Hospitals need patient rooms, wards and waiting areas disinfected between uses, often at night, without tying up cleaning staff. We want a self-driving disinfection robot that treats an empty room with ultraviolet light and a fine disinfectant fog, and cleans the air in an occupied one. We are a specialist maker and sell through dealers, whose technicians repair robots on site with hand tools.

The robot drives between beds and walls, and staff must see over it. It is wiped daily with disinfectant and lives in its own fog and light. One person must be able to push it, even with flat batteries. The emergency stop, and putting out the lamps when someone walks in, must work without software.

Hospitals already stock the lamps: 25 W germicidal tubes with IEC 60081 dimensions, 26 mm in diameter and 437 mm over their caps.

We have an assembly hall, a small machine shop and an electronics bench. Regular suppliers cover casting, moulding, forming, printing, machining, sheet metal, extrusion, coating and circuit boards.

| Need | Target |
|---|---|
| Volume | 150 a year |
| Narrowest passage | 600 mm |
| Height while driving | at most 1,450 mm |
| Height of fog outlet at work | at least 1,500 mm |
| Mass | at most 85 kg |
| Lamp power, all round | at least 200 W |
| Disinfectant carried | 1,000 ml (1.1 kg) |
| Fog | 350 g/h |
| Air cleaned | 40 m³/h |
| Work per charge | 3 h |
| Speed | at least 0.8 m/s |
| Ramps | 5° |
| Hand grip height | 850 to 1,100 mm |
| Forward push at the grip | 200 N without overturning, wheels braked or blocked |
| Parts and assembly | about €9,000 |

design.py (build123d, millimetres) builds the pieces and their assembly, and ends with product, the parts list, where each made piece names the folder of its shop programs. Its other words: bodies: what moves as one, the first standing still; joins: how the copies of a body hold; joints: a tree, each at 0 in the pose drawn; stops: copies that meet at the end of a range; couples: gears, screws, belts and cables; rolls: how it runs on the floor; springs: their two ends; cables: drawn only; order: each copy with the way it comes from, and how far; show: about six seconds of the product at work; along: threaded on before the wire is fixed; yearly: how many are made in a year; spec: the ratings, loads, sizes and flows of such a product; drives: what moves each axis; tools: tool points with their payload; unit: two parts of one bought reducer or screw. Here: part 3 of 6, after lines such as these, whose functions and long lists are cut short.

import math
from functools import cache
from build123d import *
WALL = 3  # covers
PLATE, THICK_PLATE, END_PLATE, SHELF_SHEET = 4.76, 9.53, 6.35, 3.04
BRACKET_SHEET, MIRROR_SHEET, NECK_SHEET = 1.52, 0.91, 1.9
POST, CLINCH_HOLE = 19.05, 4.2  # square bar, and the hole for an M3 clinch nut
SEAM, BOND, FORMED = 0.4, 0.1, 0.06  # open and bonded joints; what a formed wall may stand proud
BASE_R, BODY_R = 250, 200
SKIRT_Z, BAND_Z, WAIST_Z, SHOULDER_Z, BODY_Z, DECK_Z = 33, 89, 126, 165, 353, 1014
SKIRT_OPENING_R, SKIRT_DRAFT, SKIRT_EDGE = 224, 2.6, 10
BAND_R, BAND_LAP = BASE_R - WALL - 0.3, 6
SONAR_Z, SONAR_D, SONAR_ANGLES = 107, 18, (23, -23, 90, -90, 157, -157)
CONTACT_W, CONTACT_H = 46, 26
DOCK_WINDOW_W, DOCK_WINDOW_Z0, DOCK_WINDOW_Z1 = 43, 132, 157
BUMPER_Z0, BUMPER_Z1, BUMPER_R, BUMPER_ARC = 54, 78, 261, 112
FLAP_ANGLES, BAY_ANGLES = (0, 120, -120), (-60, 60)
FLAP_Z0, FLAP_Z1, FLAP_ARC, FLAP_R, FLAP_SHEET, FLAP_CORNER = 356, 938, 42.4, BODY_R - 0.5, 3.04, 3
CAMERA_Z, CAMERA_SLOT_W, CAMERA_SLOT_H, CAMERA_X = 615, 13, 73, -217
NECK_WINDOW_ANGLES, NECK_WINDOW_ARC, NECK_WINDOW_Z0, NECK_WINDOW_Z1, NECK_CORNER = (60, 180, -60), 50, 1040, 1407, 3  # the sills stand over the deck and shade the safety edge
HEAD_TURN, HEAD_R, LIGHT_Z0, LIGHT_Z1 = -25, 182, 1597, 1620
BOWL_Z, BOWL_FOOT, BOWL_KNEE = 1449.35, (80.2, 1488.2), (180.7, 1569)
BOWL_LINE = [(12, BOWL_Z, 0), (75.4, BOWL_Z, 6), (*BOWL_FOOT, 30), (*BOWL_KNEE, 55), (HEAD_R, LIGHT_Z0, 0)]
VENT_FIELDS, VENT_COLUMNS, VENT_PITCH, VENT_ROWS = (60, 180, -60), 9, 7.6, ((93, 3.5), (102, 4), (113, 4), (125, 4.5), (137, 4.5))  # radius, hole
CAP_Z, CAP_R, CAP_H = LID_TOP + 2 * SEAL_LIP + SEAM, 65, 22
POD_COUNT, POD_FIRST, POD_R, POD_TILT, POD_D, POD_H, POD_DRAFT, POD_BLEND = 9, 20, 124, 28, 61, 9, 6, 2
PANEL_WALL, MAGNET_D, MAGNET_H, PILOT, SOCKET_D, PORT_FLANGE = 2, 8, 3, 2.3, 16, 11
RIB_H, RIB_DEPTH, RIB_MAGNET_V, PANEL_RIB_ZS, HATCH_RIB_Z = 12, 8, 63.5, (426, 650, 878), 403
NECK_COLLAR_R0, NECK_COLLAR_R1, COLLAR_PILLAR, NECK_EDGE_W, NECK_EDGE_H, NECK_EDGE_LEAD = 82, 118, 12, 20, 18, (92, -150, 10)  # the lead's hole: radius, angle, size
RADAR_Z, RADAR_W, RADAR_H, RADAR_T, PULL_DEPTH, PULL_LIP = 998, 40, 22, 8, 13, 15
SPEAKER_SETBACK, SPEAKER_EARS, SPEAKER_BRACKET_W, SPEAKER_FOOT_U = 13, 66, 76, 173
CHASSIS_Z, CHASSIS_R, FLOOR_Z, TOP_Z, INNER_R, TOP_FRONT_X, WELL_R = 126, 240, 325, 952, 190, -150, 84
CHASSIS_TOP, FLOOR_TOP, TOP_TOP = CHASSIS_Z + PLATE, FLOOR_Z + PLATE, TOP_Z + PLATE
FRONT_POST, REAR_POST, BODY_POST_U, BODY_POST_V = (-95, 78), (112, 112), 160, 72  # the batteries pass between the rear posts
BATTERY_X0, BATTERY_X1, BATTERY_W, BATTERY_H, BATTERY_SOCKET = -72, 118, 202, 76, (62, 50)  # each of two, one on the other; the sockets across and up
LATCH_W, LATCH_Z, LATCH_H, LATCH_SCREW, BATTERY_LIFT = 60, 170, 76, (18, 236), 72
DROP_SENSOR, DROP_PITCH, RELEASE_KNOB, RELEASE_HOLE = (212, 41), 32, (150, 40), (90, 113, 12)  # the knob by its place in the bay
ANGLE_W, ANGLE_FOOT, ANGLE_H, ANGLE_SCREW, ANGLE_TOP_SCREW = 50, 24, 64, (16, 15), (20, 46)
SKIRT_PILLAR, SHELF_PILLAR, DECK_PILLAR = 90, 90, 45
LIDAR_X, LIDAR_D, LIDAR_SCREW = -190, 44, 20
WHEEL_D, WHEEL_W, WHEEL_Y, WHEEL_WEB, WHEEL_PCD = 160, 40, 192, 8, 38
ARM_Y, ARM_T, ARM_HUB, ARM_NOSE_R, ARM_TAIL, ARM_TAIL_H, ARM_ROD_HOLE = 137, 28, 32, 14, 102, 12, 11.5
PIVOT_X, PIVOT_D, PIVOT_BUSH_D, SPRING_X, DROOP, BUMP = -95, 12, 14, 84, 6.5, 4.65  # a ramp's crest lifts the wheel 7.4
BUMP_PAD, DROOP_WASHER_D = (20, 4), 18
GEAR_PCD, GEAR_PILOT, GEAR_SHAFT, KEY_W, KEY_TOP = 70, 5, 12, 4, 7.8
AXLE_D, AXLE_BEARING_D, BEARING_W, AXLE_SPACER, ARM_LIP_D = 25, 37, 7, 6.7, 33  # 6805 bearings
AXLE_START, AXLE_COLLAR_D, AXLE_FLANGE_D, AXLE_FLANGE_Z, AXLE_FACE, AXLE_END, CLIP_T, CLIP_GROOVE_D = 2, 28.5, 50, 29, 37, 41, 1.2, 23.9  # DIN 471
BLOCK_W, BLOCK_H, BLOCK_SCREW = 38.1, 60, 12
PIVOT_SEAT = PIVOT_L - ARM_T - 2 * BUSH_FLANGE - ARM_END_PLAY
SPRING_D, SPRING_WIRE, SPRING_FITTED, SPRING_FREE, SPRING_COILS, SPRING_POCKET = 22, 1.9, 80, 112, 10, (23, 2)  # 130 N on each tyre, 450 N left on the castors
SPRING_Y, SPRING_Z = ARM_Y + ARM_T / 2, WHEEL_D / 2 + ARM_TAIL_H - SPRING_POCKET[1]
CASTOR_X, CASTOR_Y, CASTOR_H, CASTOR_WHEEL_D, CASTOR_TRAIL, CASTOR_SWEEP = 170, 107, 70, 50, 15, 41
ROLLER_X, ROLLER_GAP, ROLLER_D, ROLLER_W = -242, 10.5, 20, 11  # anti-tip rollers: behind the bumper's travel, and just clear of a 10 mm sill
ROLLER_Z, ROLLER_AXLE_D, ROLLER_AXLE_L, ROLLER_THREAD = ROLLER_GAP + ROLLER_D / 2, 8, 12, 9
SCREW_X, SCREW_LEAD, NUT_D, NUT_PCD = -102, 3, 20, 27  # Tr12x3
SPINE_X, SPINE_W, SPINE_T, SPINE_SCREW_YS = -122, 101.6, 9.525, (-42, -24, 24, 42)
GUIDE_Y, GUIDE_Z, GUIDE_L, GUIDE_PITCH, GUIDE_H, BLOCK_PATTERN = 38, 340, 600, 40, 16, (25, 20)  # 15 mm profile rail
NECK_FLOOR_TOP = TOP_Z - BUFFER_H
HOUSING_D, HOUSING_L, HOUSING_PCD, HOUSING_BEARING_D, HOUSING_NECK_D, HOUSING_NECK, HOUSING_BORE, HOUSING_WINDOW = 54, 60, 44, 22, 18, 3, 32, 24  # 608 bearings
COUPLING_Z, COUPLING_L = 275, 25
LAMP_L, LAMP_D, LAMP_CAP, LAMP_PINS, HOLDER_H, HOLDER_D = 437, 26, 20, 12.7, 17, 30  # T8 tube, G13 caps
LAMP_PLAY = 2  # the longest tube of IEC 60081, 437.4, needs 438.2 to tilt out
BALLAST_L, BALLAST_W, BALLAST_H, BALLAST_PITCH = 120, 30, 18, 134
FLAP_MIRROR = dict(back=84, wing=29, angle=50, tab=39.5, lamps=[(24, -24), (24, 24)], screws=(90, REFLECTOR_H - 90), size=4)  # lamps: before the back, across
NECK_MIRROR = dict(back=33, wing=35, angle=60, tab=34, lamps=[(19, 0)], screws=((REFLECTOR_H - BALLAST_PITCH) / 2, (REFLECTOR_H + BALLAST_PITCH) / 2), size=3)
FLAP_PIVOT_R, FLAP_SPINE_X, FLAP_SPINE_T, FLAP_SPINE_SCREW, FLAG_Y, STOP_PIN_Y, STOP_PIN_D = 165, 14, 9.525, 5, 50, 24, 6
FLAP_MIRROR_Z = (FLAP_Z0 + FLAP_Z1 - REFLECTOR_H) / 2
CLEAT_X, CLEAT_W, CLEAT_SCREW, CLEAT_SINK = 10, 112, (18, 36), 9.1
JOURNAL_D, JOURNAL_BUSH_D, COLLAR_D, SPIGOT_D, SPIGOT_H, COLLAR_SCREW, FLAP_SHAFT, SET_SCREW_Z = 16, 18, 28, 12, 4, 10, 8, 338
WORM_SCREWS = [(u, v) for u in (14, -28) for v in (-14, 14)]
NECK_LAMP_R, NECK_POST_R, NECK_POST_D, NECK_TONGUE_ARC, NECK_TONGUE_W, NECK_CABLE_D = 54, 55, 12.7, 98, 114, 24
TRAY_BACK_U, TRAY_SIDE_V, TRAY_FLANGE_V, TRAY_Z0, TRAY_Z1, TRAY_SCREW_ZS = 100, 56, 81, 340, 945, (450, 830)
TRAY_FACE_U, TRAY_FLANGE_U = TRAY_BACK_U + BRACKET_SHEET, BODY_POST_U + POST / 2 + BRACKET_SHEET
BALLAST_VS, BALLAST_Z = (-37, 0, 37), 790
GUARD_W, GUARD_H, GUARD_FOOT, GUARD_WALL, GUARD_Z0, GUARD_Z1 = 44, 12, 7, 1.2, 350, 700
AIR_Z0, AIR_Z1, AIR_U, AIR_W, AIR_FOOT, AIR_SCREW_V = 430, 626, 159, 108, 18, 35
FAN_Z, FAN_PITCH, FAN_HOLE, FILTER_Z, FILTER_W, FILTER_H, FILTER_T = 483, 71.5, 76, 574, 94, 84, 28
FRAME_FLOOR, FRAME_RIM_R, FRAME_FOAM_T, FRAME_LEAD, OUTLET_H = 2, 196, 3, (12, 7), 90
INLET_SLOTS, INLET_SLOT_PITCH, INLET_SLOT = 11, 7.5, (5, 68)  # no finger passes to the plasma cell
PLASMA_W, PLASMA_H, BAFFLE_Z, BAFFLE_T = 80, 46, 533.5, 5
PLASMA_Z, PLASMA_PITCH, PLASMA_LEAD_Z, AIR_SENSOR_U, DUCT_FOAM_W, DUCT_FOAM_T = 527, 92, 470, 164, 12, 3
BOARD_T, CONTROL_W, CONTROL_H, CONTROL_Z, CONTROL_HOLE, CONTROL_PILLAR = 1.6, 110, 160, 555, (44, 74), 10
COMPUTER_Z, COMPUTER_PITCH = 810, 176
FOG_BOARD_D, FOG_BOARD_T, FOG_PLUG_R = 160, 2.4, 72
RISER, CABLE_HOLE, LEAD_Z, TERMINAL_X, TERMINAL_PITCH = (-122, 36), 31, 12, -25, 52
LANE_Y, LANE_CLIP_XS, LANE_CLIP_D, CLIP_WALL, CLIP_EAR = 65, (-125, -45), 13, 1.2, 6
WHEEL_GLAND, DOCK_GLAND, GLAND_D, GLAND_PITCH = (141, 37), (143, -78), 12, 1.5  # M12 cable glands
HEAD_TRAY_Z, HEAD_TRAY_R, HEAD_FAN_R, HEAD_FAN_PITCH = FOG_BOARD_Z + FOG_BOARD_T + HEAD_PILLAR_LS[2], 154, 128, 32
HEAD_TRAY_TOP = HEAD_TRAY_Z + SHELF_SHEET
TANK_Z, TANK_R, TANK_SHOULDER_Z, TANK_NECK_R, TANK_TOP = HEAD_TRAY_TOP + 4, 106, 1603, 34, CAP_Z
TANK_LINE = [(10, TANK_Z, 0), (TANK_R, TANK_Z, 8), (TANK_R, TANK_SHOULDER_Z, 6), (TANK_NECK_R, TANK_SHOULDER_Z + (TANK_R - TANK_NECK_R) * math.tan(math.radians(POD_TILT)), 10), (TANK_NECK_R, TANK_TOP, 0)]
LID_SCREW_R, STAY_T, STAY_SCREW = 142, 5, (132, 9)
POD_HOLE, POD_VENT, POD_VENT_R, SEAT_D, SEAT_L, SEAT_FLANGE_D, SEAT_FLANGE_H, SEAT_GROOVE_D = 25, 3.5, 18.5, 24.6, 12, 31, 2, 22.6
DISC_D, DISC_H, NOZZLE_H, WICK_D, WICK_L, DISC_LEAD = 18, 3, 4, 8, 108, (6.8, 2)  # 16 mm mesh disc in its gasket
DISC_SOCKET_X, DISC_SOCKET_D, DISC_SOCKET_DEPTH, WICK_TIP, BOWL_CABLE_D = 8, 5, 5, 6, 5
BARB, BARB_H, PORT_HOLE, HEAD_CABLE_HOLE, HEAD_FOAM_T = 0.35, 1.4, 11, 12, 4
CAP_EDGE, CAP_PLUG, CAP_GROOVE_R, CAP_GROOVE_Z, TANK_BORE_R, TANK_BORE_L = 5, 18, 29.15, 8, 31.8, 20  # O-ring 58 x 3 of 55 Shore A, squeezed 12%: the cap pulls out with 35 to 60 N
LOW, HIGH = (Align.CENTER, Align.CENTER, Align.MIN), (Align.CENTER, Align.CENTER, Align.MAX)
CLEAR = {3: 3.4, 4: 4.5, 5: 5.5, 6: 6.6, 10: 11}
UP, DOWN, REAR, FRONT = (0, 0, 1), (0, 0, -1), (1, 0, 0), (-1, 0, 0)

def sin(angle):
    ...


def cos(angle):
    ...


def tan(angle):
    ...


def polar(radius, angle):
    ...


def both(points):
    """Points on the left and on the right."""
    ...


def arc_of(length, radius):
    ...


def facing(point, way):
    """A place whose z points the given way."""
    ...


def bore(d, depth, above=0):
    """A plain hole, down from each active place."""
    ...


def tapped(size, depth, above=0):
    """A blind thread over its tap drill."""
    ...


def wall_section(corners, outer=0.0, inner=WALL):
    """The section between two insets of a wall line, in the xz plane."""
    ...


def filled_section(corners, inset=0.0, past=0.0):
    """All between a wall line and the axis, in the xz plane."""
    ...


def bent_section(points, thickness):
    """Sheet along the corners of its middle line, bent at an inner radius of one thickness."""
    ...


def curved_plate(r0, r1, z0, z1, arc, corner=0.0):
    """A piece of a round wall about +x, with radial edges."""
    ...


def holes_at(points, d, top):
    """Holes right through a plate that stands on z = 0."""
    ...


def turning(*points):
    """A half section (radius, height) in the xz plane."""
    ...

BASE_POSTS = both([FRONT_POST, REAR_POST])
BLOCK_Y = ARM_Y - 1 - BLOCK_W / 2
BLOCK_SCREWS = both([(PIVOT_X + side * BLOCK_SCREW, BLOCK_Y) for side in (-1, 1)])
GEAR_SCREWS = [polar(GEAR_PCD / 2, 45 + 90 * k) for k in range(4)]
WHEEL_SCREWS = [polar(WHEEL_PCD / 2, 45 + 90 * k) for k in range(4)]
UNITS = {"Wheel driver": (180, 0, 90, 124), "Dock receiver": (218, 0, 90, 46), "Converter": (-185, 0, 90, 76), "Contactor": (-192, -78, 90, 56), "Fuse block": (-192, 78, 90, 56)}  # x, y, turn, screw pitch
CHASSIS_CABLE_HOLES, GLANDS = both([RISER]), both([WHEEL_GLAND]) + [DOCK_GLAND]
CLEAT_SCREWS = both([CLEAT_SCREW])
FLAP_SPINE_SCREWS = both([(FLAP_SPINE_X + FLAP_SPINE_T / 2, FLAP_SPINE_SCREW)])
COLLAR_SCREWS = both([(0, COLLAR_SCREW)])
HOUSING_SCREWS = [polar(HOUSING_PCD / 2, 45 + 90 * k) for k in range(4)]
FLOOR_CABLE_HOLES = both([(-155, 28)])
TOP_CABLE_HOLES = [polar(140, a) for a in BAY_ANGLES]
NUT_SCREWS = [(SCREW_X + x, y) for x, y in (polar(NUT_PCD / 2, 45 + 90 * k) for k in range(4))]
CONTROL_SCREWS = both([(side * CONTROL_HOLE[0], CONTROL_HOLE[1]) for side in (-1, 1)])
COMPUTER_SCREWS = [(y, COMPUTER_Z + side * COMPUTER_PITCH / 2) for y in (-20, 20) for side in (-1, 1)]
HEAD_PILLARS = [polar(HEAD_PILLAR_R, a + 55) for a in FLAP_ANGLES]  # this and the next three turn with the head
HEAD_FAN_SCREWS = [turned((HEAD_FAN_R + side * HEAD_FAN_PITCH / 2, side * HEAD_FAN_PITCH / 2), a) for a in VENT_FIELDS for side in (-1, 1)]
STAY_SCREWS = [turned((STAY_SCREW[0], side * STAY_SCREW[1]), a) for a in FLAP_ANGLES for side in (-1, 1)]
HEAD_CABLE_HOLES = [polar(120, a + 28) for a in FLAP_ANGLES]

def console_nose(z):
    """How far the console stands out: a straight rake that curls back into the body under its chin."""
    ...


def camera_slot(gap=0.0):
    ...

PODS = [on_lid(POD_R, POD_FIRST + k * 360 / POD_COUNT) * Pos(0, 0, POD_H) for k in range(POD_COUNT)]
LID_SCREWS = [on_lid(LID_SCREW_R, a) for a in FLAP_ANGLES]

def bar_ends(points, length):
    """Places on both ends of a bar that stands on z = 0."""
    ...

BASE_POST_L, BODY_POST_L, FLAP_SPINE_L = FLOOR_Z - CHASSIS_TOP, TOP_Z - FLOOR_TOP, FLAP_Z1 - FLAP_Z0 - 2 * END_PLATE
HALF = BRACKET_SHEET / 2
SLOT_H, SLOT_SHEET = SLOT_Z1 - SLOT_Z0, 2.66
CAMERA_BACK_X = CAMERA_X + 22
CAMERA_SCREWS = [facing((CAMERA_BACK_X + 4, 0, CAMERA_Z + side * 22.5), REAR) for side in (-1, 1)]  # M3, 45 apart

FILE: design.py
STOP_PIN_HOLE = STOP_PIN_D - 0.02
FLAP_PLATE_HOLES = [([(0, STOP_PIN_Y)], STOP_PIN_HOLE), ([(0, 0)], SPIGOT_D + 0.2), (COLLAR_SCREWS, CLEAR[3]), (FLAP_SPINE_SCREWS, CLEAR[4]), ([(0, FLAG_Y)], 5), (CLEAT_SCREWS, 4)]
FLAP_SEAT_R = FLAP_R - FLAP_SHEET - BOND


def flap_plate_outline():
    """Its two edges follow the body, shut and open."""
    with BuildSketch() as outline:
        with Locations((-FLAP_PIVOT_R, 0)):
            Circle(FLAP_SEAT_R)
        with Locations((FLAP_PIVOT_R, 0)):
            Circle(FLAP_SEAT_R, mode=Mode.INTERSECT)
        Rectangle(100, 138, mode=Mode.INTERSECT)
    return outline.sketch


@cache
def make_flap_plate():
    with BuildPart() as plate:
        extrude(flap_plate_outline(), END_PLATE, dir=UP)
        for points, d in FLAP_PLATE_HOLES:
            holes_at(points, d, END_PLATE)
    return plate.part


@cache
def make_flap_cleat():
    """The flap is bonded to two of them in place, shimmed in its window. It comes off with them, and the countersunk screws centre it again."""
    with BuildPart() as cleat:
        with BuildSketch():
            with Locations((-FLAP_PIVOT_R, 0)):
                Circle(FLAP_SEAT_R)
            with Locations((CLEAT_X, 0)):
                Rectangle(CLEAT_W, CLEAT_W, align=(Align.MIN, Align.CENTER), mode=Mode.INTERSECT)
            RectangleRounded(2 * (FLAP_SPINE_X + FLAP_SPINE_T + 1), POST + 3, 1.5, mode=Mode.SUBTRACT)  # round the spine
        extrude(amount=THICK_PLATE)
        with Locations(*[(x, y, THICK_PLATE) for x, y in CLEAT_SCREWS]):
            CounterSinkHole(CLEAR[4] / 2, CLEAT_SINK / 2, THICK_PLATE, 90)
    return cleat.part


FLAP_SPINE_ENDS = bar_ends(both([(0, FLAP_SPINE_SCREW)]), FLAP_SPINE_L)
FLAP_SPINE_HOLES = [facing((-FLAP_SPINE_T / 2, 0, FLAP_MIRROR_Z + z - FLAP_Z0 - END_PLATE), FRONT) for z in FLAP_MIRROR["screws"]]


@cache
def make_flap_spine():
    with BuildPart() as spine:
        Box(FLAP_SPINE_T, POST, FLAP_SPINE_L, align=LOW)
        with Locations(*FLAP_SPINE_ENDS):
            tapped(4, 12)
        with Locations(*FLAP_SPINE_HOLES):
            bore(4, FLAP_SPINE_T)
    return spine.part


LOWER_PIVOT = (FLAP_Z0 - FLOOR_TOP - 1, PLATE + 0.5)  # collar and journal lengths
UPPER_PIVOT = (TOP_Z - FLAP_Z1 - 1.5, PLATE + 4)
PIVOT_JOURNAL_D, PIVOT_BORE = JOURNAL_D - 0.06, FLAP_SHAFT + 0.03
PIVOT_SET_HOLE = facing((COLLAR_D / 2, 0, FLAP_Z0 - SET_SCREW_Z), REAR)
PIVOT_HOLES = [facing(p, DOWN) for p in COLLAR_SCREWS]


def pivot(collar, journal):
    """Spigot, collar and journal, from the flap plate at z = 0."""
    with BuildPart() as part:
        Cylinder(SPIGOT_D / 2, SPIGOT_H, align=HIGH)
        Cylinder(COLLAR_D / 2, collar, align=LOW)
        Cylinder(PIVOT_JOURNAL_D / 2, collar + journal, align=LOW)
        chamfer([part.edges().filter_by(GeomType.CIRCLE).sort_by(Axis.Z)[k] for k in (0, -1)], 0.5)
        with Locations((0, 0, collar + journal)):
            bore(PIVOT_BORE, collar + journal + SPIGOT_H)
        with Locations(*PIVOT_HOLES):
            tapped(3, 8)
    return part.part


@cache
def make_lower_pivot():
    with BuildPart() as lower:
        add(pivot(*LOWER_PIVOT))
        with Locations(PIVOT_SET_HOLE):
            bore(4, COLLAR_D / 2)
    return lower.part


@cache
def make_upper_pivot():
    return pivot(*UPPER_PIVOT)


# ======== side bays
TRAY_LINE = [(u, side * v) for side, order in ((-1, 1), (1, -1)) for u, v in
             [(TRAY_FLANGE_U - HALF, TRAY_FLANGE_V), (TRAY_FLANGE_U - HALF, TRAY_SIDE_V + HALF), (TRAY_BACK_U + HALF, TRAY_SIDE_V + HALF)][::order]]
AIR_LINE = [(TRAY_FACE_U + HALF, AIR_Z0 - AIR_FOOT), (TRAY_FACE_U + HALF, AIR_Z0), (AIR_U - HALF, AIR_Z0), (AIR_U - HALF, AIR_Z1), (TRAY_FACE_U + HALF, AIR_Z1), (TRAY_FACE_U + HALF, AIR_Z1 + AIR_FOOT)]
TRAY_SCREWS = [(side * BODY_POST_V, z) for side in (-1, 1) for z in TRAY_SCREW_ZS]
BALLAST_SCREWS = [(v, BALLAST_Z + side * BALLAST_PITCH / 2) for v in BALLAST_VS for side in (-1, 1)]
AIR_SCREWS = [(side * AIR_SCREW_V, z) for side in (-1, 1) for z in (AIR_Z0 - AIR_FOOT + 6, AIR_Z1 + AIR_FOOT - 6)]
PLASMA_SCREWS = [(side * PLASMA_PITCH / 2, PLASMA_Z) for side in (-1, 1)]
FAN_SCREWS = [(side * FAN_PITCH / 2, FAN_Z + up * FAN_PITCH / 2) for side in (-1, 1) for up in (-1, 1)]
TRAY_CABLE_HOLES = [(0, z) for z in (385, 675)]
TRAY_NUTS = BALLAST_SCREWS + AIR_SCREWS + PLASMA_SCREWS
TRAY_HOLES = [(TRAY_SCREWS, TRAY_FLANGE_U, CLEAR[4]), (TRAY_CABLE_HOLES, TRAY_FACE_U, CABLE_HOLE), ([(0, PLASMA_LEAD_Z)], TRAY_FACE_U, CLEAR[4]), (TRAY_NUTS, TRAY_FACE_U, CLINCH_HOLE)]
AIR_HOLES = [(AIR_SCREWS, TRAY_FACE_U + BRACKET_SHEET, CLEAR[3]), ([(0, FAN_Z)], AIR_U, FAN_HOLE), (FAN_SCREWS, AIR_U, CLINCH_HOLE)]
AIR_INLETS = [((k - (INLET_SLOTS - 1) / 2) * INLET_SLOT_PITCH, FILTER_Z) for k in range(INLET_SLOTS)]


def in_bay(points, u):
    """Places (v, z) on an upright face at u."""
    return [Plane((u, v, z), x_dir=(0, 1, 0), z_dir=REAR).location for v, z in points]


@cache
def make_bay_tray():
    with BuildPart() as tray:
        extrude(Pos(0, 0, TRAY_Z0) * bent_section(TRAY_LINE, BRACKET_SHEET), TRAY_Z1 - TRAY_Z0, dir=UP)
        for points, u, d in TRAY_HOLES:
            with Locations(*in_bay(points, u)):
                bore(d, BRACKET_SHEET)
    return tray.part


@cache
def make_air_box():
    """With the tray it forms the duct from the filter past the plasma cell to the fan."""
    with BuildPart() as box:
        extrude(Plane.XZ * bent_section(AIR_LINE, BRACKET_SHEET), AIR_W / 2, both=True)
        for points, u, d in AIR_HOLES:
            with Locations(*in_bay(points, u)):
                bore(d, BRACKET_SHEET)
        with BuildSketch(*in_bay(AIR_INLETS, AIR_U)):
            RectangleRounded(*INLET_SLOT, 2)
        extrude(amount=-BRACKET_SHEET, mode=Mode.SUBTRACT)
    return box.part


FRAME_Y0 = -FILTER_H / 2 - 2 * WALL - OUTLET_H


def frame_walls():
    """Two rooms, seen from outside: the filter's about the origin, and the fan's under it."""
    with BuildSketch() as walls:
        with Locations((0, FRAME_Y0)):
            RectangleRounded(FILTER_W + 2 * WALL, FILTER_H + OUTLET_H + 3 * WALL, WALL, align=(Align.CENTER, Align.MIN))
        Rectangle(FILTER_W, FILTER_H, mode=Mode.SUBTRACT)
        with Locations((0, FRAME_Y0 + WALL)):
            Rectangle(FILTER_W, OUTLET_H, align=(Align.CENTER, Align.MIN), mode=Mode.SUBTRACT)
    return walls.sketch


def follow_panel(radius, mode):
    with Locations((0, 0, -AIR_U)):
        Cylinder(radius, 4 * FILTER_H, rotation=(90, 0, 0), mode=mode)


@cache
def make_filter_frame():
    """It leads the upper grille to the filter and the fan to the lower grille, and keeps the two apart. The fan's screws hold it."""
    with BuildPart() as frame:
        extrude(frame_walls(), BODY_R - AIR_U, dir=UP)
        follow_panel(FRAME_RIM_R, Mode.INTERSECT)
        with BuildSketch():
            make_face(frame_walls().face().outer_wire().edges())
            RectangleRounded(FILTER_W - 8, FILTER_H - 8, 2, mode=Mode.SUBTRACT)
        extrude(amount=FRAME_FLOOR)
        holes_at([(0, FAN_Z - FILTER_Z)], FAN_HOLE, FRAME_FLOOR)
        holes_at([(v, z - FILTER_Z) for v, z in FAN_SCREWS], CLEAR[3], FRAME_FLOOR)
        with Locations(facing((0, FRAME_Y0, FRAME_LEAD[0]), (0, -1, 0))):  # for the fan's lead and plug
            bore(FRAME_LEAD[1], WALL)
    return frame.part


@cache
def make_cell_baffle():
    """Fills the duct round the plasma cell, so that all the air passes through it."""
    with BuildPart() as baffle:
        with BuildSketch():
            with Locations((TRAY_FACE_U + 2, 0)):  # on the cell's ears
                Rectangle(AIR_U - BRACKET_SHEET - TRAY_FACE_U - 2, 2 * TRAY_SIDE_V, align=(Align.MIN, Align.CENTER))
            with Locations((TRAY_FACE_U, 0)):
                Rectangle(PLASMA_H, PLASMA_W, align=(Align.MIN, Align.CENTER), mode=Mode.SUBTRACT)
            with Locations(*both([(AIR_U - HALF, TRAY_SIDE_V)])):  # for the duct's seals
                Rectangle(DUCT_FOAM_W, 2 * DUCT_FOAM_T, mode=Mode.SUBTRACT)
        extrude(amount=BAFFLE_T)
    return baffle.part


RIB_MAGNETS = [facing((TRAY_FLANGE_U, side * RIB_MAGNET_V, RIB_H / 2), FRONT) for side in (-1, 1)]


def rib_outline():
    inside = BODY_R - PANEL_WALL
    with BuildSketch() as outline:
        Circle(inside)
        with Locations((TRAY_FLANGE_U, 0)):
            Rectangle(BODY_R, 2 * RIB_MAGNET_V + 12, align=(Align.MIN, Align.CENTER), mode=Mode.INTERSECT)
        with BuildSketch(mode=Mode.SUBTRACT):
            Circle(inside - RIB_DEPTH)
            Rectangle(2 * BODY_R, 2 * RIB_MAGNET_V - 12, mode=Mode.INTERSECT)
    return outline.sketch


@cache
def make_panel_rib():
    with BuildPart() as rib:
        extrude(rib_outline(), RIB_H, dir=UP)
        with Locations(*RIB_MAGNETS):
            bore(MAGNET_D + 0.1, MAGNET_H)
    return rib.part


# ======== boards
@cache
def make_control_board():
    with BuildPart() as board:
        Box(CONTROL_W, CONTROL_H, BOARD_T, align=LOW)
        holes_at(CONTROL_SCREWS, 3.2, BOARD_T)
    return board.part


FOG_BOARD_HOLES = [(x, -y) for x, y in HEAD_PILLARS]  # it hangs with its parts downward


@cache
def make_fog_board():
    with BuildPart() as board:
        Cylinder(FOG_BOARD_D / 2, FOG_BOARD_T, align=LOW)
        holes_at(FOG_BOARD_HOLES, 4.3, FOG_BOARD_T)
    return board.part


# ======== fog head
HEAD_TRAY_HOLES = [(HEAD_PILLARS, CLEAR[4]), ([polar(HEAD_FAN_R, a) for a in VENT_FIELDS], 36), (HEAD_CABLE_HOLES, HEAD_CABLE_HOLE), (HEAD_FAN_SCREWS + STAY_SCREWS, 3)]
TANK_PORTS = [at * Pos(0, 0, -(at.position.Z - TANK_SHOULDER_Z) * cos(POD_TILT) - (math.hypot(at.position.X, at.position.Y) - TANK_R) * sin(POD_TILT)) for at in PODS]


@cache
def make_head_tray():
    with BuildPart() as tray:
        Cylinder(HEAD_TRAY_R, SHELF_SHEET, align=LOW)
        for points, d in HEAD_TRAY_HOLES:
            holes_at(points, d, SHELF_SHEET)
    return tray.part


@cache
def make_reservoir():
    """Holds 1,000 ml at 30 mm deep, which is below the wick ports."""
    with BuildPart() as tank:
        revolve(filled_section(TANK_LINE), Axis.Z)
        revolve(filled_section(TANK_LINE, WALL, 1), Axis.Z, mode=Mode.SUBTRACT)
        with Locations(*TANK_PORTS):
            bore(PORT_HOLE, WALL + 1, 1)
        with Locations((0, 0, TANK_TOP)):  # seat of the cap's O-ring
            CounterSinkHole(TANK_BORE_R, TANK_BORE_R + 0.8, TANK_BORE_L, 90)
    return tank.part


@cache
def make_lid_stay():
    """Carries the lid, and hooks over the reservoir's shoulder."""
    with BuildPart() as stay:
        with BuildSketch(Plane.XZ):
            Polygon((TANK_R - 12, TANK_SHOULDER_Z - 4), (TANK_R + 8, TANK_SHOULDER_Z - 4), (LID_SCREW_R - 18, HEAD_TRAY_TOP), (LID_SCREW_R + 2, HEAD_TRAY_TOP), (LID_SCREW_R + 6, CAP_Z),
                    (LID_SCREW_R - 14, CAP_Z), (LID_SCREW_R - 14, TANK_SHOULDER_Z + 14), (TANK_R - 12, TANK_SHOULDER_Z + 14), align=None)
        extrude(amount=STAY_T / 2, both=True)
        with BuildSketch(Plane.XY.offset(HEAD_TRAY_TOP)):
            with Locations((STAY_SCREW[0], 0)):
                RectangleRounded(16, 2 * STAY_SCREW[1] + 8, 4)
        extrude(amount=4)
        with Locations(LID_SCREWS[0]):
            Cylinder(4, 15, align=HIGH)
        revolve(filled_section(TANK_LINE, -0.1), Axis.Z, mode=Mode.SUBTRACT)
        split(bisect_by=Plane(LID_SCREWS[0]).offset(-WALL - 0.1), keep=Keep.BOTTOM)
        with Locations(LID_SCREWS[0]):
            bore(PILOT, 14)
        with Locations(*[(*p, HEAD_TRAY_TOP + 4) for p in both([STAY_SCREW])]):
            bore(CLEAR[3], 4)
    return stay.part


SEAT_FLOOR, SEAT_GROOVE = SEAT_FLANGE_H - NOZZLE_H - DISC_H, (1.1, 3.1)  # the O-ring lies midway on the bore below the lid's lead-in
BARB_GROOVE = (SEAT_FLOOR + DISC_H + BARB_H, DISC_D + 2 * BARB + 0.1, 1.5)  # top, diameter, width
DISC_SOCKET = facing((DISC_SOCKET_X, 0, -SEAT_L), DOWN)


@cache
def make_atomiser_seat():
    with BuildPart() as seat:
        revolve(turning((WICK_D / 2, -SEAT_L), (SEAT_D / 2 - 1, -SEAT_L), (SEAT_D / 2, 1 - SEAT_L), (SEAT_D / 2, -SEAT_GROOVE[1]), (SEAT_GROOVE_D / 2, -SEAT_GROOVE[1]), (SEAT_GROOVE_D / 2, -SEAT_GROOVE[0]), (SEAT_D / 2, -SEAT_GROOVE[0]), (SEAT_D / 2, 0),
                        (SEAT_FLANGE_D / 2, 0), (SEAT_FLANGE_D / 2, SEAT_FLANGE_H), (DISC_D / 2, SEAT_FLANGE_H), (DISC_D / 2, SEAT_FLOOR), (WICK_D / 2, SEAT_FLOOR)), Axis.Z)
        with Locations((0, 0, BARB_GROOVE[0])):  # for the nozzle's barb
            bore(BARB_GROOVE[1], BARB_GROOVE[2])
        with Locations((DISC_LEAD[0], 0, SEAT_FLOOR)):  # for the disc's leads
            bore(DISC_LEAD[1], SEAT_L)
        with Locations(DISC_SOCKET):
            bore(DISC_SOCKET_D, DISC_SOCKET_DEPTH)
            with Locations((0, 0, -DISC_SOCKET_DEPTH)):  # the drill's point
                Cone(0, DISC_SOCKET_D / 2, DISC_SOCKET_D / 2 * tan(31), align=HIGH, mode=Mode.SUBTRACT)
    return seat.part


NOZZLE_D, BARB_D, BARB_LEAD, NOZZLE_THROAT, NOZZLE_MOUTH = DISC_D - 0.05, DISC_D + 2 * BARB, 0.6, 10, 14


@cache
def make_nozzle():
    """Snaps into the seat and holds the disc's gasket down."""
    with BuildPart() as nozzle:
        revolve(turning((NOZZLE_THROAT / 2, 0), (BARB_D / 2 - BARB_LEAD, 0), (BARB_D / 2, BARB_LEAD), (BARB_D / 2, BARB_H), (NOZZLE_D / 2, BARB_H), (NOZZLE_D / 2, NOZZLE_H),
                        (NOZZLE_MOUTH / 2, NOZZLE_H), (NOZZLE_THROAT / 2, 1)), Axis.Z)
    return nozzle.part


# ======== bought parts, modelled simply
KEY = {3: 2.5, 4: 3, 5: 4, 6: 5, 10: 8}


def socket(across_flats, top, depth):
    with BuildSketch(Plane.XY.offset(top)) as hexagon:
        RegularPolygon(across_flats / 2, 6, major_radius=False)
    extrude(hexagon.sketch, -depth, mode=Mode.SUBTRACT)


def shank(d, length):
    return [(0, -length), (0.39 * d, -length), (d / 2, 0.12 * d - length)]


@cache
def cap_screw(d, length):
    head = {3: 5.5, 4: 7, 5: 8.5, 6: 10, 10: 16}[d] / 2
    with BuildPart() as screw:
        revolve(turning(*shank(d, length), (d / 2, 0), (head, 0), (head, 0.9 * d), (0.9 * head, d), (0, d)), Axis.Z)
        socket(KEY[d], d, 0.55 * d)
    return screw.part


@cache
def button_screw(d, length):
    head, high = 0.95 * d, 0.55 * d
    with BuildPart() as screw:
        revolve(turning(*shank(d, length), (d / 2, 0), (head, 0), (head, 0.15 * high), (0.88 * head, 0.45 * high), (0.42 * head, high), (0, high)), Axis.Z)
        socket(0.63 * d, high, 0.6 * high)
    return screw.part


@cache
def flat_screw(d, length):
    with BuildPart() as screw:
        revolve(turning(*shank(d, length), (d / 2, -0.62 * d), (1.12 * d, 0), (0, 0)), Axis.Z)
        socket(0.66 * d, 0, 0.44 * d)
    return screw.part


@cache
def tapping_screw(length):
    with BuildPart() as screw:
        revolve(turning((0, -length), (0.3, -length), (1.45, 2.3 - length), (1.45, 0), (2.75, 0), (2.75, 1.4), (1.8, 2.4), (0, 2.4)), Axis.Z)
        with Locations((0, 0, 2.4)):
            Box(3, 0.7, 1.3, align=HIGH, mode=Mode.SUBTRACT)
            Box(0.7, 3, 1.3, align=HIGH, mode=Mode.SUBTRACT)
    return screw.part


@cache
def set_screw(d, length):
    with BuildPart() as screw:
        revolve(turning(*shank(d, length), (d / 2, 0), (0, 0)), Axis.Z)
        socket(d / 2, 0, 2)
    return screw.part


@cache
def nut(d, across_flats, high, collar=0.0):
    with BuildPart() as part:
        with BuildSketch():
            RegularPolygon(across_flats / 2, 6, major_radius=False)
        extrude(amount=high)
        if collar:
            Cylinder(0.44 * across_flats, high + collar, align=LOW)
        holes_at([(0, 0)], d, high + collar)
    return part.part


@cache
def clinch_nut():
    with BuildPart() as part:
        revolve(turning((1.5, -0.9), (CLINCH_HOLE / 2, -0.9), (CLINCH_HOLE / 2, 0), (3.15, 0), (3.15, 1.5), (1.5, 1.5)), Axis.Z)
    return part.part


@cache
def ring(inside, outside, high):
    """Washers, bearing rings, magnets and pads."""
    with BuildPart() as part:
        Cylinder(outside / 2, high, align=LOW)
        if inside:
            holes_at([(0, 0)], inside, high)
    return part.part


@cache
def pad(d, high):
    with BuildPart() as part:
        Cone(0.42 * d, d / 2, high, align=HIGH)
    return part.part


@cache
def dowel(d, length):
    with BuildPart() as pin:
        Cylinder(d / 2, length, align=LOW)
        chamfer(pin.edges().filter_by(GeomType.CIRCLE), 0.1 * d)
    return pin.part


@cache
def o_ring(inside, cord):
    with BuildPart() as part:
        Torus((inside + cord) / 2, cord / 2)
    return part.part


@cache
def flanged(inside, outside, length, flange_d, flange_h):
    """Bushes and the flanged bearing: the flange stands on z = 0."""
    with BuildPart() as part:
        revolve(turning((inside / 2, -length), (outside / 2 - 0.3, -length), (outside / 2, 0.3 - length), (outside / 2, 0), (flange_d / 2, 0), (flange_d / 2, flange_h), (inside / 2, flange_h)), Axis.Z)
    return part.part


@cache
def grommet(inside, hole, sheet, lip):
    """The flange stands on z = 0; the neck is tight in the hole, and a bead springs out behind the sheet."""
    r, back = hole / 2, -sheet - 0.05
    with BuildPart() as part:
        revolve(turning((inside / 2, back - 2 * lip), (r - 0.1, back - 2 * lip), (r + lip, back - lip / 2), (r + lip, back), (r + 0.55 * lip, back), (r + 0.55 * lip, 0),
                        (r + 2.2 * lip, 0), (r + 2.2 * lip, 2 * lip), (inside / 2, 2 * lip)), Axis.Z)
    return part.part


def pillar_thread(size, length):
    return min(2.5 * size, length - 3)


@cache
def pillar(size, length):
    """Hexagon pillar, stud below and thread above."""
    with BuildPart() as part:
        with BuildSketch():
            RegularPolygon({3: 5.5, 4: 7}[size] / 2, 6, major_radius=False)
        extrude(amount=length)
        Cylinder(size / 2, 2 * size, align=HIGH)
        with Locations((0, 0, length)):
            bore(size, pillar_thread(size, length))
    return part.part


@cache
def stepped(*steps):
    """A round part from (diameter, from z, to z)."""
    with BuildPart() as part:
        for d, z0, z1 in steps:
            with Locations((0, 0, z0)):
                Cylinder(d / 2, z1 - z0, align=LOW)
    return part.part


@cache
def boxed(length, width, high, pitch, size=4, ear=3.0, ribs=0):
    """A cased unit with an ear at each end of x, and a keyed socket on top."""
    with BuildPart() as unit:
        Box(length, width, high, align=LOW)
        fillet(unit.edges().filter_by(Axis.Z), 2)
        with BuildSketch():
            RectangleRounded(pitch + 2.5 * size, min(width, 20), 2)
        extrude(amount=ear)
        holes_at([(-pitch / 2, 0), (pitch / 2, 0)], CLEAR[size], ear)
        with Locations((0, 0, high)):
            if ribs:
                with GridLocations(0, (width - 8) / ribs, 1, ribs):
                    Box(length - 8, 2.5, 3, align=HIGH, mode=Mode.SUBTRACT)
            with Locations((0, 0, -3)):
                Box(min(length - 10, 26), min(width - 6, 12), 9, align=LOW)
    return unit.part


@cache
def make_circlip():
    with BuildPart() as clip:
        add(ring(CLIP_GROOVE_D, 29.5, CLIP_T))
        Box(20, 2, 3 * CLIP_T, align=(Align.MIN, Align.CENTER, Align.CENTER), mode=Mode.SUBTRACT)
    return clip.part


@cache
def shoulder_screw(d, length, size, thread, head_d, head_h):
    """After ISO 7379; the shoulder stands on z = 0."""
    with BuildPart() as screw:
        add(stepped((size, -thread, 0), (d - 0.03, 0, length), (head_d, length, length + head_h)))
        socket(d / 2, length + head_h, 0.55 * head_h)
    return screw.part


@cache
def make_cable_gland():
    with BuildPart() as gland:
        revolve(turning((3.3, -8), (GLAND_D / 2, -8), (GLAND_D / 2, 5.5), (8.35, 5.5), (8.35, 16), (7.95, 17.1), (6, 22), (3.3, 22)), Axis.Z)
        add(nut(GLAND_D - 1, 15, 3.5))
    return gland.part

@cache
def make_wheel_motor():
    with BuildPart() as motor:
        with BuildSketch():
            RectangleRounded(62, 62, 6)
        extrude(amount=-8)
        add(stepped((52, -62, -8), (59, -98, -62), (50, -114, -98), (40, -124, -114), (AXLE_BEARING_D - 0.04, 0, GEAR_PILOT)))  # gearhead, motor, brake, encoder, pilot
        holes_at([(0, 0)], ARM_LIP_D, GEAR_PILOT)
        with Locations(*GEAR_SCREWS):
            bore(CLEAR[5], 8)
        with Locations((28, 0, -106)):
            Box(12, 16, 12)  # socket
        with Locations((31, 0, -91)):
            Box(14, 10, 10)  # the brake's release lever
    return motor.part


@cache
def make_wheel_motor_shaft():
    with BuildPart() as shaft:
        Cylinder(GEAR_SHAFT / 2, AXLE_FACE, align=LOW)
        with Locations((0, 0, AXLE_FACE - 25)):
            Box(KEY_TOP - 0.3, KEY_W - 0.02, 25, align=(Align.MIN, Align.CENTER, Align.MIN))
    return shaft.part


WHEEL_START, TYRE_T = WHEEL_Y - WHEEL_W / 2 - ARM_Y, 12


@cache
def make_wheel_centre():
    rim, end = WHEEL_D / 2 - TYRE_T, WHEEL_START + WHEEL_W
    with BuildPart() as centre:
        revolve(turning((AXLE_D / 2, AXLE_FACE), (rim - 8, AXLE_FACE), (rim - 6, WHEEL_START), (rim, WHEEL_START), (rim, end), (rim - 5, end), (rim - 8, AXLE_FACE + WHEEL_WEB), (AXLE_D / 2, AXLE_FACE + WHEEL_WEB)), Axis.Z)
        holes_at(WHEEL_SCREWS, CLEAR[5], end)
        holes_at([polar(43, 60 * k) for k in range(6)], 22, end)
    return centre.part


@cache
def make_tyre():
    with BuildPart() as tyre:
        with Locations((0, 0, WHEEL_START)):
            add(ring(WHEEL_D - 2 * TYRE_T, WHEEL_D, WHEEL_W))
        fillet([e for e in tyre.edges().filter_by(GeomType.CIRCLE) if e.radius > WHEEL_D / 2 - 1], 7)
    return tyre.part


@cache
def make_castor_stem():
    with BuildPart() as stem:
        add(stepped((10, CASTOR_H, CASTOR_H + 15), (34, CASTOR_H - 9, CASTOR_H - 5), (10, CASTOR_H - 13, CASTOR_H - 9)))
        with BuildSketch(Plane.XY.offset(CASTOR_H)):
            RegularPolygon(8.5, 6, major_radius=False)
        extrude(amount=-5)
    return stem.part


@cache
def make_castor_fork():
    axle = CASTOR_WHEEL_D / 2
    with BuildPart() as fork:
        with BuildSketch(Plane.XZ):
            Polygon((-16, CASTOR_H - 12), (-12, axle + 22), (CASTOR_TRAIL - 6, axle - 7), (CASTOR_TRAIL + 8, axle - 5), (CASTOR_TRAIL + 4, axle + 22), (16, CASTOR_H - 12), align=None)
        extrude(amount=15, both=True)
        Box(100, 25, CASTOR_H - 16, align=LOW, mode=Mode.SUBTRACT)
        add(stepped((36, CASTOR_H - 14, CASTOR_H - 9)))
        with Locations((0, 0, CASTOR_H - 9)):
            bore(10.1, 4.1)
        with Locations((CASTOR_TRAIL, 0, axle)):
            Cylinder(3, 34, rotation=(90, 0, 0))
    return fork.part


@cache
def make_castor_wheel():
    with BuildPart() as wheel:
        Cylinder(CASTOR_WHEEL_D / 2, 24.6)
        fillet(wheel.edges().filter_by(GeomType.CIRCLE), 5)
        Hole(3.03)
    return wheel.part


@cache
def make_outrigger_roller():
    with BuildPart() as roller:
        add(ring(ROLLER_AXLE_D + 0.2, ROLLER_D, ROLLER_W))
        chamfer(roller.edges().filter_by(GeomType.CIRCLE), 0.5)
    return roller.part


BATTERY_THREADS = [facing((BATTERY_X1 - BATTERY_X0, side * LATCH_SCREW[0], LATCH_SCREW[1] - CHASSIS_TOP - BATTERY_H), REAR) for side in (-1, 1)]


@cache
def make_battery():
    with BuildPart() as pack:
        Box(BATTERY_X1 - BATTERY_X0, BATTERY_W, BATTERY_H, align=(Align.MIN, Align.CENTER, Align.MIN))
        fillet(pack.edges(), 4)
        with Locations(*[(BATTERY_X1 - BATTERY_X0, side * BATTERY_SOCKET[0], BATTERY_SOCKET[1]) for side in (-1, 1)]):  # charging and switch socket; power socket
            Box(16, 30, 20)
        with Locations((BATTERY_X1 - BATTERY_X0 - 16, 0, BATTERY_H)):  # its folding grip lies here
            Box(16, 80, 5, align=HIGH, mode=Mode.SUBTRACT)
        with Locations(*BATTERY_THREADS):
            bore(5, 9)
    return pack.part


@cache
def cable_clip(d):
    """A P-clip round a cable that runs along x."""
    with BuildPart() as clip:
        with BuildSketch(Plane.YZ):
            Rectangle(d / 2 + CLIP_EAR + 5, 2 * CLIP_WALL, align=Align.MIN)
            with Locations((0, d / 2 + CLIP_WALL + 0.1)):
                Circle(d / 2 + CLIP_WALL)
                Circle(d / 2, mode=Mode.SUBTRACT)
        extrude(amount=5, both=True)
        holes_at([(0, d / 2 + CLIP_EAR)], CLEAR[4], 2 * CLIP_WALL)
    return clip.part


@cache
def make_cable_guard():
    """Covers the looms on the back of a bay tray, where the neck passes."""
    with BuildPart() as guard:
        with BuildSketch(Plane.XY.offset(GUARD_Z0)):
            with Locations((TRAY_BACK_U, 0)):
                Rectangle(GUARD_H, GUARD_W, align=(Align.MAX, Align.CENTER))
                Rectangle(GUARD_WALL, GUARD_W + 2 * GUARD_FOOT, align=(Align.MAX, Align.CENTER))
                Rectangle(GUARD_H - GUARD_WALL, GUARD_W - 2 * GUARD_WALL, align=(Align.MAX, Align.CENTER), mode=Mode.SUBTRACT)
        extrude(amount=GUARD_Z1 - GUARD_Z0)
    return guard.part


@cache
def make_neck_edge():
    """It lies under all that comes within 25 of the deck: the windows' upper edges and the bowl's root."""
    with BuildPart() as edge:
        with BuildSketch(Plane.XZ) as section:
            with Locations((NECK_COLLAR_R0, 0)):
                Rectangle(NECK_EDGE_W, NECK_EDGE_H, align=Align.MIN)
            fillet(section.vertices().sort_by(Axis.Y)[2:], 7)
        revolve(axis=Axis.Z)
    return edge.part


@cache
def make_radar():
    """With its foam pad, which follows the shell."""
    with BuildPart() as radar:
        Cylinder(BODY_R - WALL, RADAR_H)
        with Locations((BODY_R - WALL - RADAR_T, 0)):
            Box(2 * RADAR_T, RADAR_W, RADAR_H, align=(Align.MIN, Align.CENTER, Align.CENTER), mode=Mode.INTERSECT)
    return radar.part


@cache
def make_ballast():
    return boxed(BALLAST_L, BALLAST_W, BALLAST_H, BALLAST_PITCH, 3, 2)


@cache
def make_wick():
    with BuildPart() as wick:
        revolve(turning((0, 0), (WICK_D / 4, 0), (WICK_D / 2 + 0.15, WICK_TIP), (WICK_D / 2 + 0.15, WICK_L), (0, WICK_L)), Axis.Z)
    return wick.part


@cache
def make_lidar():
    with BuildPart() as lidar:
        Box(50, 50, 38, align=HIGH)
        fillet(lidar.edges().filter_by(Axis.Z), 3)
        Cylinder(LIDAR_D / 2, SHELF_SHEET + SLOT_H - 1, align=LOW)
        with GridLocations(2 * LIDAR_SCREW, 2 * LIDAR_SCREW, 2, 2):
            bore(3, 7)
    return lidar.part


@cache
def make_camera():
    with BuildPart() as camera:
        with BuildSketch(Plane.YZ.offset(CAMERA_X)):
            with Locations((0, CAMERA_Z)):
                SlotOverall(90, 25, rotation=90)
        extrude(amount=CAMERA_BACK_X - CAMERA_X)
        extrude(Pos(CAMERA_X) * camera_slot(0.4), CAMERA_X - console_nose(CAMERA_Z) - 0.5, dir=FRONT)
        with Locations(*[at * Pos(0, 0, -4) for at in CAMERA_SCREWS]):
            bore(3, 6)
    return camera.part


@cache
def make_computer():
    with BuildPart() as computer:
        Box(100, COMPUTER_PITCH - 16, 44, align=LOW)
        with Locations((0, 0, 44)):
            with GridLocations(8, 0, 11, 1):
                Box(5, COMPUTER_PITCH, 8, align=HIGH, mode=Mode.SUBTRACT)
        Box(60, COMPUTER_PITCH + 12, 3, align=LOW)
        holes_at([(y, z - COMPUTER_Z) for y, z in COMPUTER_SCREWS], CLEAR[4], 3)
    return computer.part


@cache
def make_speaker():
    with BuildPart() as speaker:
        revolve(turning((0, -18), (15, -18), (15, -8), (25, 0), (28, 0), (28, 3), (24, 3), (8, -3), (0, -1)), Axis.Z)
        with BuildSketch():
            SlotCenterToCenter(SPEAKER_EARS, 8)
            Circle(26, mode=Mode.SUBTRACT)
        extrude(amount=2)
        holes_at([(-SPEAKER_EARS / 2, 0), (SPEAKER_EARS / 2, 0)], CLEAR[3], 2)
    return speaker.part


@cache
def make_safety_edge():
    inside = lambda z: BASE_R - (BAND_Z - z) * tan(SKIRT_DRAFT) + 0.05
    with BuildPart() as edge:
        with BuildSketch(Plane.XZ.rotated((0, 0, -BUMPER_ARC / 2))) as section:
            Polygon((inside(BUMPER_Z0), BUMPER_Z0), (BUMPER_R, BUMPER_Z0), (BUMPER_R, BUMPER_Z1), (inside(BUMPER_Z1), BUMPER_Z1), align=None)
            fillet(section.vertices().sort_by(Axis.X)[2:], 3.5)
        revolve(axis=Axis.Z, revolution_arc=BUMPER_ARC)
    return edge.part


@cache
def make_charging_contacts():
    with BuildPart() as block:
        add(curved_plate(BAND_R - 12, BAND_R, SONAR_Z - CONTACT_H / 2 + 0.05, SONAR_Z + CONTACT_H / 2 - 0.05, arc_of(CONTACT_W - 0.1, BAND_R), 2))
        for side in (-1, 1):
            add(curved_plate(BAND_R - 1, BAND_R + 1.5, SONAR_Z - 10, SONAR_Z + 10, arc_of(17, BAND_R), 2), rotation=(0, 0, side * arc_of(11, BAND_R)))
    return block.part


@cache
def make_dock_receiver():
    with BuildPart() as receiver:
        add(boxed(32, 16, 24, UNITS["Dock receiver"][3]))
        with Locations((0, -14, (DOCK_WINDOW_Z0 + DOCK_WINDOW_Z1) / 2 - CHASSIS_TOP)):
            Box(26, 16, 16)
    return receiver.part


@cache
def light_strip(radius):
    return curved_plate(radius - 2, radius, 0, 8, 350)


@cache
def make_stop_button():
    with BuildPart() as button:
        add(stepped((22, -20, 0), (29, 0, 6), (22, 6, 12), (40, 12, 22)))
        fillet(button.edges().sort_by(Axis.Z)[-1], 7)
    return button.part


@cache
def make_stop_contacts():
    with BuildPart() as block:
        with Locations((0, 0, -WALL)):
            Box(30, 30, 40, align=HIGH)
            bore(22, 18)
    return block.part


@cache
def snap_in(hole, panel, depth, *bezel):
    """A round panel unit with two sprung barbs behind its bezel."""
    with BuildPart() as unit:
        add(stepped((hole - 0.3, -depth, 0), *bezel))
        with BuildSketch(Plane.YZ):
            Polygon((-hole / 2 - 0.5, -panel), (1 - hole / 2, -panel - 6), (hole / 2 - 1, -panel - 6), (hole / 2 + 0.5, -panel), align=None)
        extrude(amount=2, both=True)
    return unit.part


@cache
def make_main_switch():
    with BuildPart() as switch:
        Box(19, 12.7, 11, align=HIGH)
        Box(7.8, 4.8, 17, align=HIGH)
        Box(21, 15, 2, align=LOW)
        with BuildSketch(Plane.XZ):
            Polygon((-8.3, 2), (8.3, 2), (8.3, 5), (-8.3, 3), align=None)
        extrude(amount=5, both=True)
    return switch.part


@cache
def make_worm_motor():
    with BuildPart() as motor:
        with Locations((20, 0)):
            Box(58, 40, 30, align=(Align.MAX, Align.CENTER, Align.MAX))
        with Locations((-66, 0, -17)):
            Cylinder(15.5, 57, rotation=(0, 90, 0))
        with Locations(*WORM_SCREWS):
            bore(4, 8)
        bore(FLAP_SHAFT + 0.1, 6)
    return motor.part


@cache
def make_worm_shaft():
    with BuildPart() as shaft:
        add(stepped((FLAP_SHAFT, -6, 20)))
        with Locations((FLAP_SHAFT / 2 - 0.5, 0, 5)):
            Box(2, FLAP_SHAFT, 15, align=(Align.MIN, Align.CENTER, Align.MIN), mode=Mode.SUBTRACT)
    return shaft.part


@cache
def make_lift_motor():
    with BuildPart() as motor:
        add(stepped((HOUSING_BORE - 0.05, 0, 2), (HOUSING_D, -4, 0), (36, -42, -4), (35, -92, -42), (30, -104, -92)))  # pilot, flange, gearhead, motor, encoder
        with Locations(*HOUSING_SCREWS):
            bore(CLEAR[4], 4)
        with Locations((0, 0, 2)):
            bore(8.1, 8)
    return motor.part


@cache
def make_coupling():
    with BuildPart() as coupling:
        add(ring(6, 19, COUPLING_L))
        holes_at([(0, 0)], 8, 11)
    return coupling.part


LOCK_NUT_Z, LOCK_THREAD = FLOOR_Z - 2 * BEARING_W, 9.5
NUT_HOLES = [Pos(x - SCREW_X, y) for x, y in NUT_SCREWS]


@cache
def make_lead_nut():
    with BuildPart() as part:
        add(stepped((34, -5, 0), (NUT_D, 0, 19)))
        with Locations((0, 0, 19)):
            bore(12.1, 24)
        with Locations(*NUT_HOLES):
            bore(3, 5)
    return part.part


def guide_section(gap=0.0):
    with BuildSketch() as section:
        Rectangle(10 + gap, 15 + 2 * gap, align=(Align.MIN, Align.CENTER))
        with Locations(*both([(7.3, 7.5 + gap)])):
            Rectangle(2.4 - 2 * gap, 2.4, mode=Mode.SUBTRACT)
    return section.sketch


@cache
def make_guide_rail():
    with BuildPart() as rail:
        extrude(guide_section(), GUIDE_L, dir=UP)
        with Locations(*[facing((10, 0, GUIDE_PITCH * (k + 0.5)), REAR) for k in range(GUIDE_L // GUIDE_PITCH)]):
            bore(3.5, 10)
            bore(6, 4.5)
    return rail.part


GUIDE_BLOCK_HOLES = [facing((GUIDE_H, side * BLOCK_PATTERN[0] / 2, up * BLOCK_PATTERN[1] / 2), REAR) for side in (-1, 1) for up in (-1, 1)]


@cache
def make_guide_block():
    with BuildPart() as block:
        with Locations((4, 0)):
            Box(GUIDE_H - 4, 32, 42, align=(Align.MIN, Align.CENTER, Align.CENTER))
        extrude(guide_section(0.04), 21, both=True, mode=Mode.SUBTRACT)
        with Locations(*GUIDE_BLOCK_HOLES):
            bore(3, 5)
    return block.part


@cache
def make_lamp_cap():
    with BuildPart() as cap:
        Cylinder(LAMP_D / 2, LAMP_CAP, align=LOW)
        with GridLocations(LAMP_PINS, 0, 2, 1):
            Cylinder(1.2, 7.2, align=HIGH)
    return cap.part


@cache
def make_lamp_holder():
    with BuildPart() as holder:
        Cylinder(HOLDER_D / 2, HOLDER_H, align=LOW)
        with BuildSketch(Plane.XY.offset(HOLDER_H)):  # the pins snap past the contacts' noses
            Rectangle(HOLDER_D + 1, 2.5)
            with GridLocations(LAMP_PINS, 0, 2, 1), GridLocations(3.6, 4.4, 2, 2):
                Circle(1.6, mode=Mode.SUBTRACT)
        extrude(amount=-7.6, mode=Mode.SUBTRACT)
        holes_at([(0, 0)], 3, 7.5)
    return holder.part


@cache
def fan(size, high, pitch):
    with BuildPart() as part:
        with BuildSketch():
            RectangleRounded(size, size, 4)
            Circle(size / 2 - 2, mode=Mode.SUBTRACT)
        extrude(amount=high)
        Cylinder(0.21 * size, high - 2, align=LOW)
        with BuildSketch():
            with PolarLocations(0.33 * size, 7):
                Rectangle(0.31 * size, 0.1 * size)
        extrude(amount=3)
        holes_at(both([(-pitch / 2, pitch / 2), (pitch / 2, pitch / 2)]), CLEAR[3], high)
    return part.part


GUARD_WIRE = 1.5


@cache
def make_fan_guard():
    with BuildPart() as guard:
        with BuildSketch():
            for radius in range(38, 5, -8):
                Circle(radius)
                Circle(radius - GUARD_WIRE, mode=Mode.SUBTRACT)
            for angle in (45, -45):
                Rectangle(FAN_PITCH * math.sqrt(2), GUARD_WIRE, rotation=angle)
            with GridLocations(FAN_PITCH, FAN_PITCH, 2, 2):
                Circle(3.6)
                Circle(CLEAR[3] / 2, mode=Mode.SUBTRACT)
        extrude(amount=GUARD_WIRE)
    return guard.part


@cache
def make_duct_seal():
    """Stuck on the tray's side; the air box's edge sinks a third into it."""
    with BuildPart() as seal:
        with BuildSketch(Plane.XZ):
            with Locations((TRAY_FACE_U + BRACKET_SHEET, (AIR_Z0 + AIR_Z1) / 2)):
                for grow, mode in ((DUCT_FOAM_W, Mode.ADD), (-DUCT_FOAM_W, Mode.SUBTRACT)):
                    Rectangle(AIR_U - HALF - TRAY_FACE_U - BRACKET_SHEET + grow / 2, AIR_Z1 - AIR_Z0 + grow, align=(Align.MIN, Align.CENTER), mode=mode)
        extrude(amount=DUCT_FOAM_T / 2, both=True)
    return seal.part


@cache
def make_frame_seal():
    """Stuck on the filter frame's rim; the panel sinks a third into it."""
    with BuildPart() as seal:
        extrude(frame_walls(), BODY_R - AIR_U, dir=UP)
        follow_panel(FRAME_RIM_R + FRAME_FOAM_T, Mode.INTERSECT)
        follow_panel(FRAME_RIM_R, Mode.SUBTRACT)
    return seal.part


@cache
def make_filter():
    with BuildPart() as part:
        Box(FILTER_W + 0.6, FILTER_H + 0.6, FILTER_T, align=LOW)
        with Locations((0, 0, FILTER_T)):
            with GridLocations(8, 0, 11, 1):
                Box(4, FILTER_H - 8, FILTER_T - 3, align=HIGH, mode=Mode.SUBTRACT)
    return part.part


@cache
def make_plasma_cell():
    with BuildPart() as cell:
        add(boxed(PLASMA_W, 30, PLASMA_H, PLASMA_PITCH, 3, 2))
        with Locations((0, 0, 26)):
            with GridLocations(9, 0, 8, 1):
                Box(6, 32, 28, mode=Mode.SUBTRACT)
    return cell.part


@cache
def make_head_seal():
    """Stuck in the bowl; the tray's rim sinks a quarter into it, so that the fans' air leaves by the pods."""
    with BuildPart() as seal:
        with BuildSketch(Plane.XZ):
            add(Plane.XZ.to_local_coords(wall_section(BOWL_LINE[2:], WALL, WALL + HEAD_FOAM_T)))
            with Locations((HEAD_TRAY_R - 2.7, BOWL_Z)):
                Rectangle(12.5, HEAD_R, align=Align.MIN, mode=Mode.INTERSECT)
        revolve(axis=Axis.Z)
    return seal.part


AIR_SENSOR_HOLES = [facing((0, side * ANGLE_TOP_SCREW[0], ANGLE_TOP_SCREW[1]), REAR) for side in (-1, 1)]


@cache
def make_air_sensor():
    with BuildPart() as sensor:
        with Locations((0, 0, ANGLE_TOP_SCREW[1])):
            Box(24, 50, 36, align=(Align.MAX, Align.CENTER, Align.CENTER))
        with Locations(*AIR_SENSOR_HOLES):
            bore(3, 6)
    return sensor.part


# ======== where every copy stands
def up(points, z):
    return [Pos(x, y, z) for x, y in points]


def down(points, z):
    return [Pos(x, y, z) * Rot(180, 0, 0) for x, y in points]


def within(frames, places):
    return [frame * at for frame in frames for at in places]


def shifted(places, by):
    return [at * Pos(0, 0, by) for at in places]


def behind_sheet(places):
    return [at * Pos(0, 0, -BRACKET_SHEET) * OVER for at in places]


HERE, OVER = [Pos()], Rot(180, 0, 0)
OUTRIGGERS = [Pos(), Rot(0, 0, 180)]  # front and rear
SIDES = [Plane((0, side * ARM_Y, WHEEL_D / 2), x_dir=REAR, z_dir=(0, side, 0)).location for side in (-1, 1)]
BAYS = [Rot(0, 0, a) for a in BAY_ANGLES]
FLAPS = [Rot(0, 0, a) * Pos(FLAP_PIVOT_R, 0) for a in FLAP_ANGLES]
HEAD = [Rot(0, 0, HEAD_TURN)]
SPINE_FRONT = Plane((SPINE_X - SPINE_T, 0, 0), x_dir=(0, -1, 0), z_dir=FRONT).location
FLAP_MIRRORS = within(FLAPS, [Pos(FLAP_SPINE_X - MIRROR_SHEET, 0, FLAP_MIRROR_Z)])
NECK_MIRRORS = [Rot(0, 0, a) * Pos(NECK_LAMP_R - NECK_MIRROR["lamps"][0][0], 0, NECK_FLOOR_TOP) * Rot(0, 0, 180) for a in NECK_WINDOW_ANGLES]
FLAP_LAMPS = within(FLAP_MIRRORS, [Pos(-x, y, MIRROR_SHEET) for x, y in FLAP_MIRROR["lamps"]])
LAMPS = FLAP_LAMPS + within(NECK_MIRRORS, [Pos(-x, y, MIRROR_SHEET) for x, y in NECK_MIRROR["lamps"]])
LAMP_ENDS = [Pos(), Pos(0, 0, LAMP_L + LAMP_PLAY + 2 * HOLDER_H) * OVER]
NECK_BALLAST_SCREWS = within(NECK_MIRRORS, [facing((0, 0, z), FRONT) for z in NECK_MIRROR["screws"]])
CLEATS = within(FLAPS, [Pos(0, 0, FLAP_Z0 + END_PLATE), Pos(0, 0, FLAP_Z1 - END_PLATE) * OVER])
LATCH = Plane((BATTERY_X1, 0, LATCH_Z), x_dir=(0, 1, 0), z_dir=REAR).location
COLLAR_Z = TOP_TOP + DECK_PILLAR
RIBS = within(BAYS, [Pos(0, 0, z - RIB_H / 2) for z in (*PANEL_RIB_ZS, HATCH_RIB_Z)])
CARTRIDGES = within(HEAD, shifted(PODS, FORMED))
SENSOR_TIP = FLAP_Z1 + 5 + 1.2  # over the flag screw's head
DROOP_WASHER_Z = WHEEL_D / 2 - (SPRING_X + DROOP_WASHER_D / 2 - PIVOT_X) * tan(DROOP) - (ARM_TAIL_H - SPRING_POCKET[1]) / cos(DROOP)

AT = {
    # chassis and running gear
    "Chassis": up([(0, 0)], CHASSIS_Z),
    "Grommet": up(CHASSIS_CABLE_HOLES, CHASSIS_TOP) + up(FLOOR_CABLE_HOLES, FLOOR_TOP) + up(TOP_CABLE_HOLES, TOP_TOP),
    "Release grommet": up(both([RELEASE_HOLE[:2]]), CHASSIS_TOP),
    "Cable gland": up(GLANDS, CHASSIS_TOP),
    "Base post": up(BASE_POSTS, CHASSIS_TOP),
    "Base post screw": down(BASE_POSTS, CHASSIS_Z) + up(BASE_POSTS, FLOOR_TOP),
    "Pivot block": [Pos(PIVOT_X, side * BLOCK_Y, CHASSIS_Z - BLOCK_H) * Rot(0, 0, 90 - side * 90) for side in (-1, 1)],
    "Block screw": up(BLOCK_SCREWS, CHASSIS_TOP),
    "Bump pad": up(both([(20, SPRING_Y)]), CHASSIS_Z),
    "Swing arm": SIDES,
    "Arm bush": within(SIDES, [Pos(PIVOT_X, 0) * OVER, Pos(PIVOT_X, 0, ARM_T)]),
    "Pivot screw": within(SIDES, [Pos(PIVOT_X, 0, -1 - PIVOT_SEAT)]),
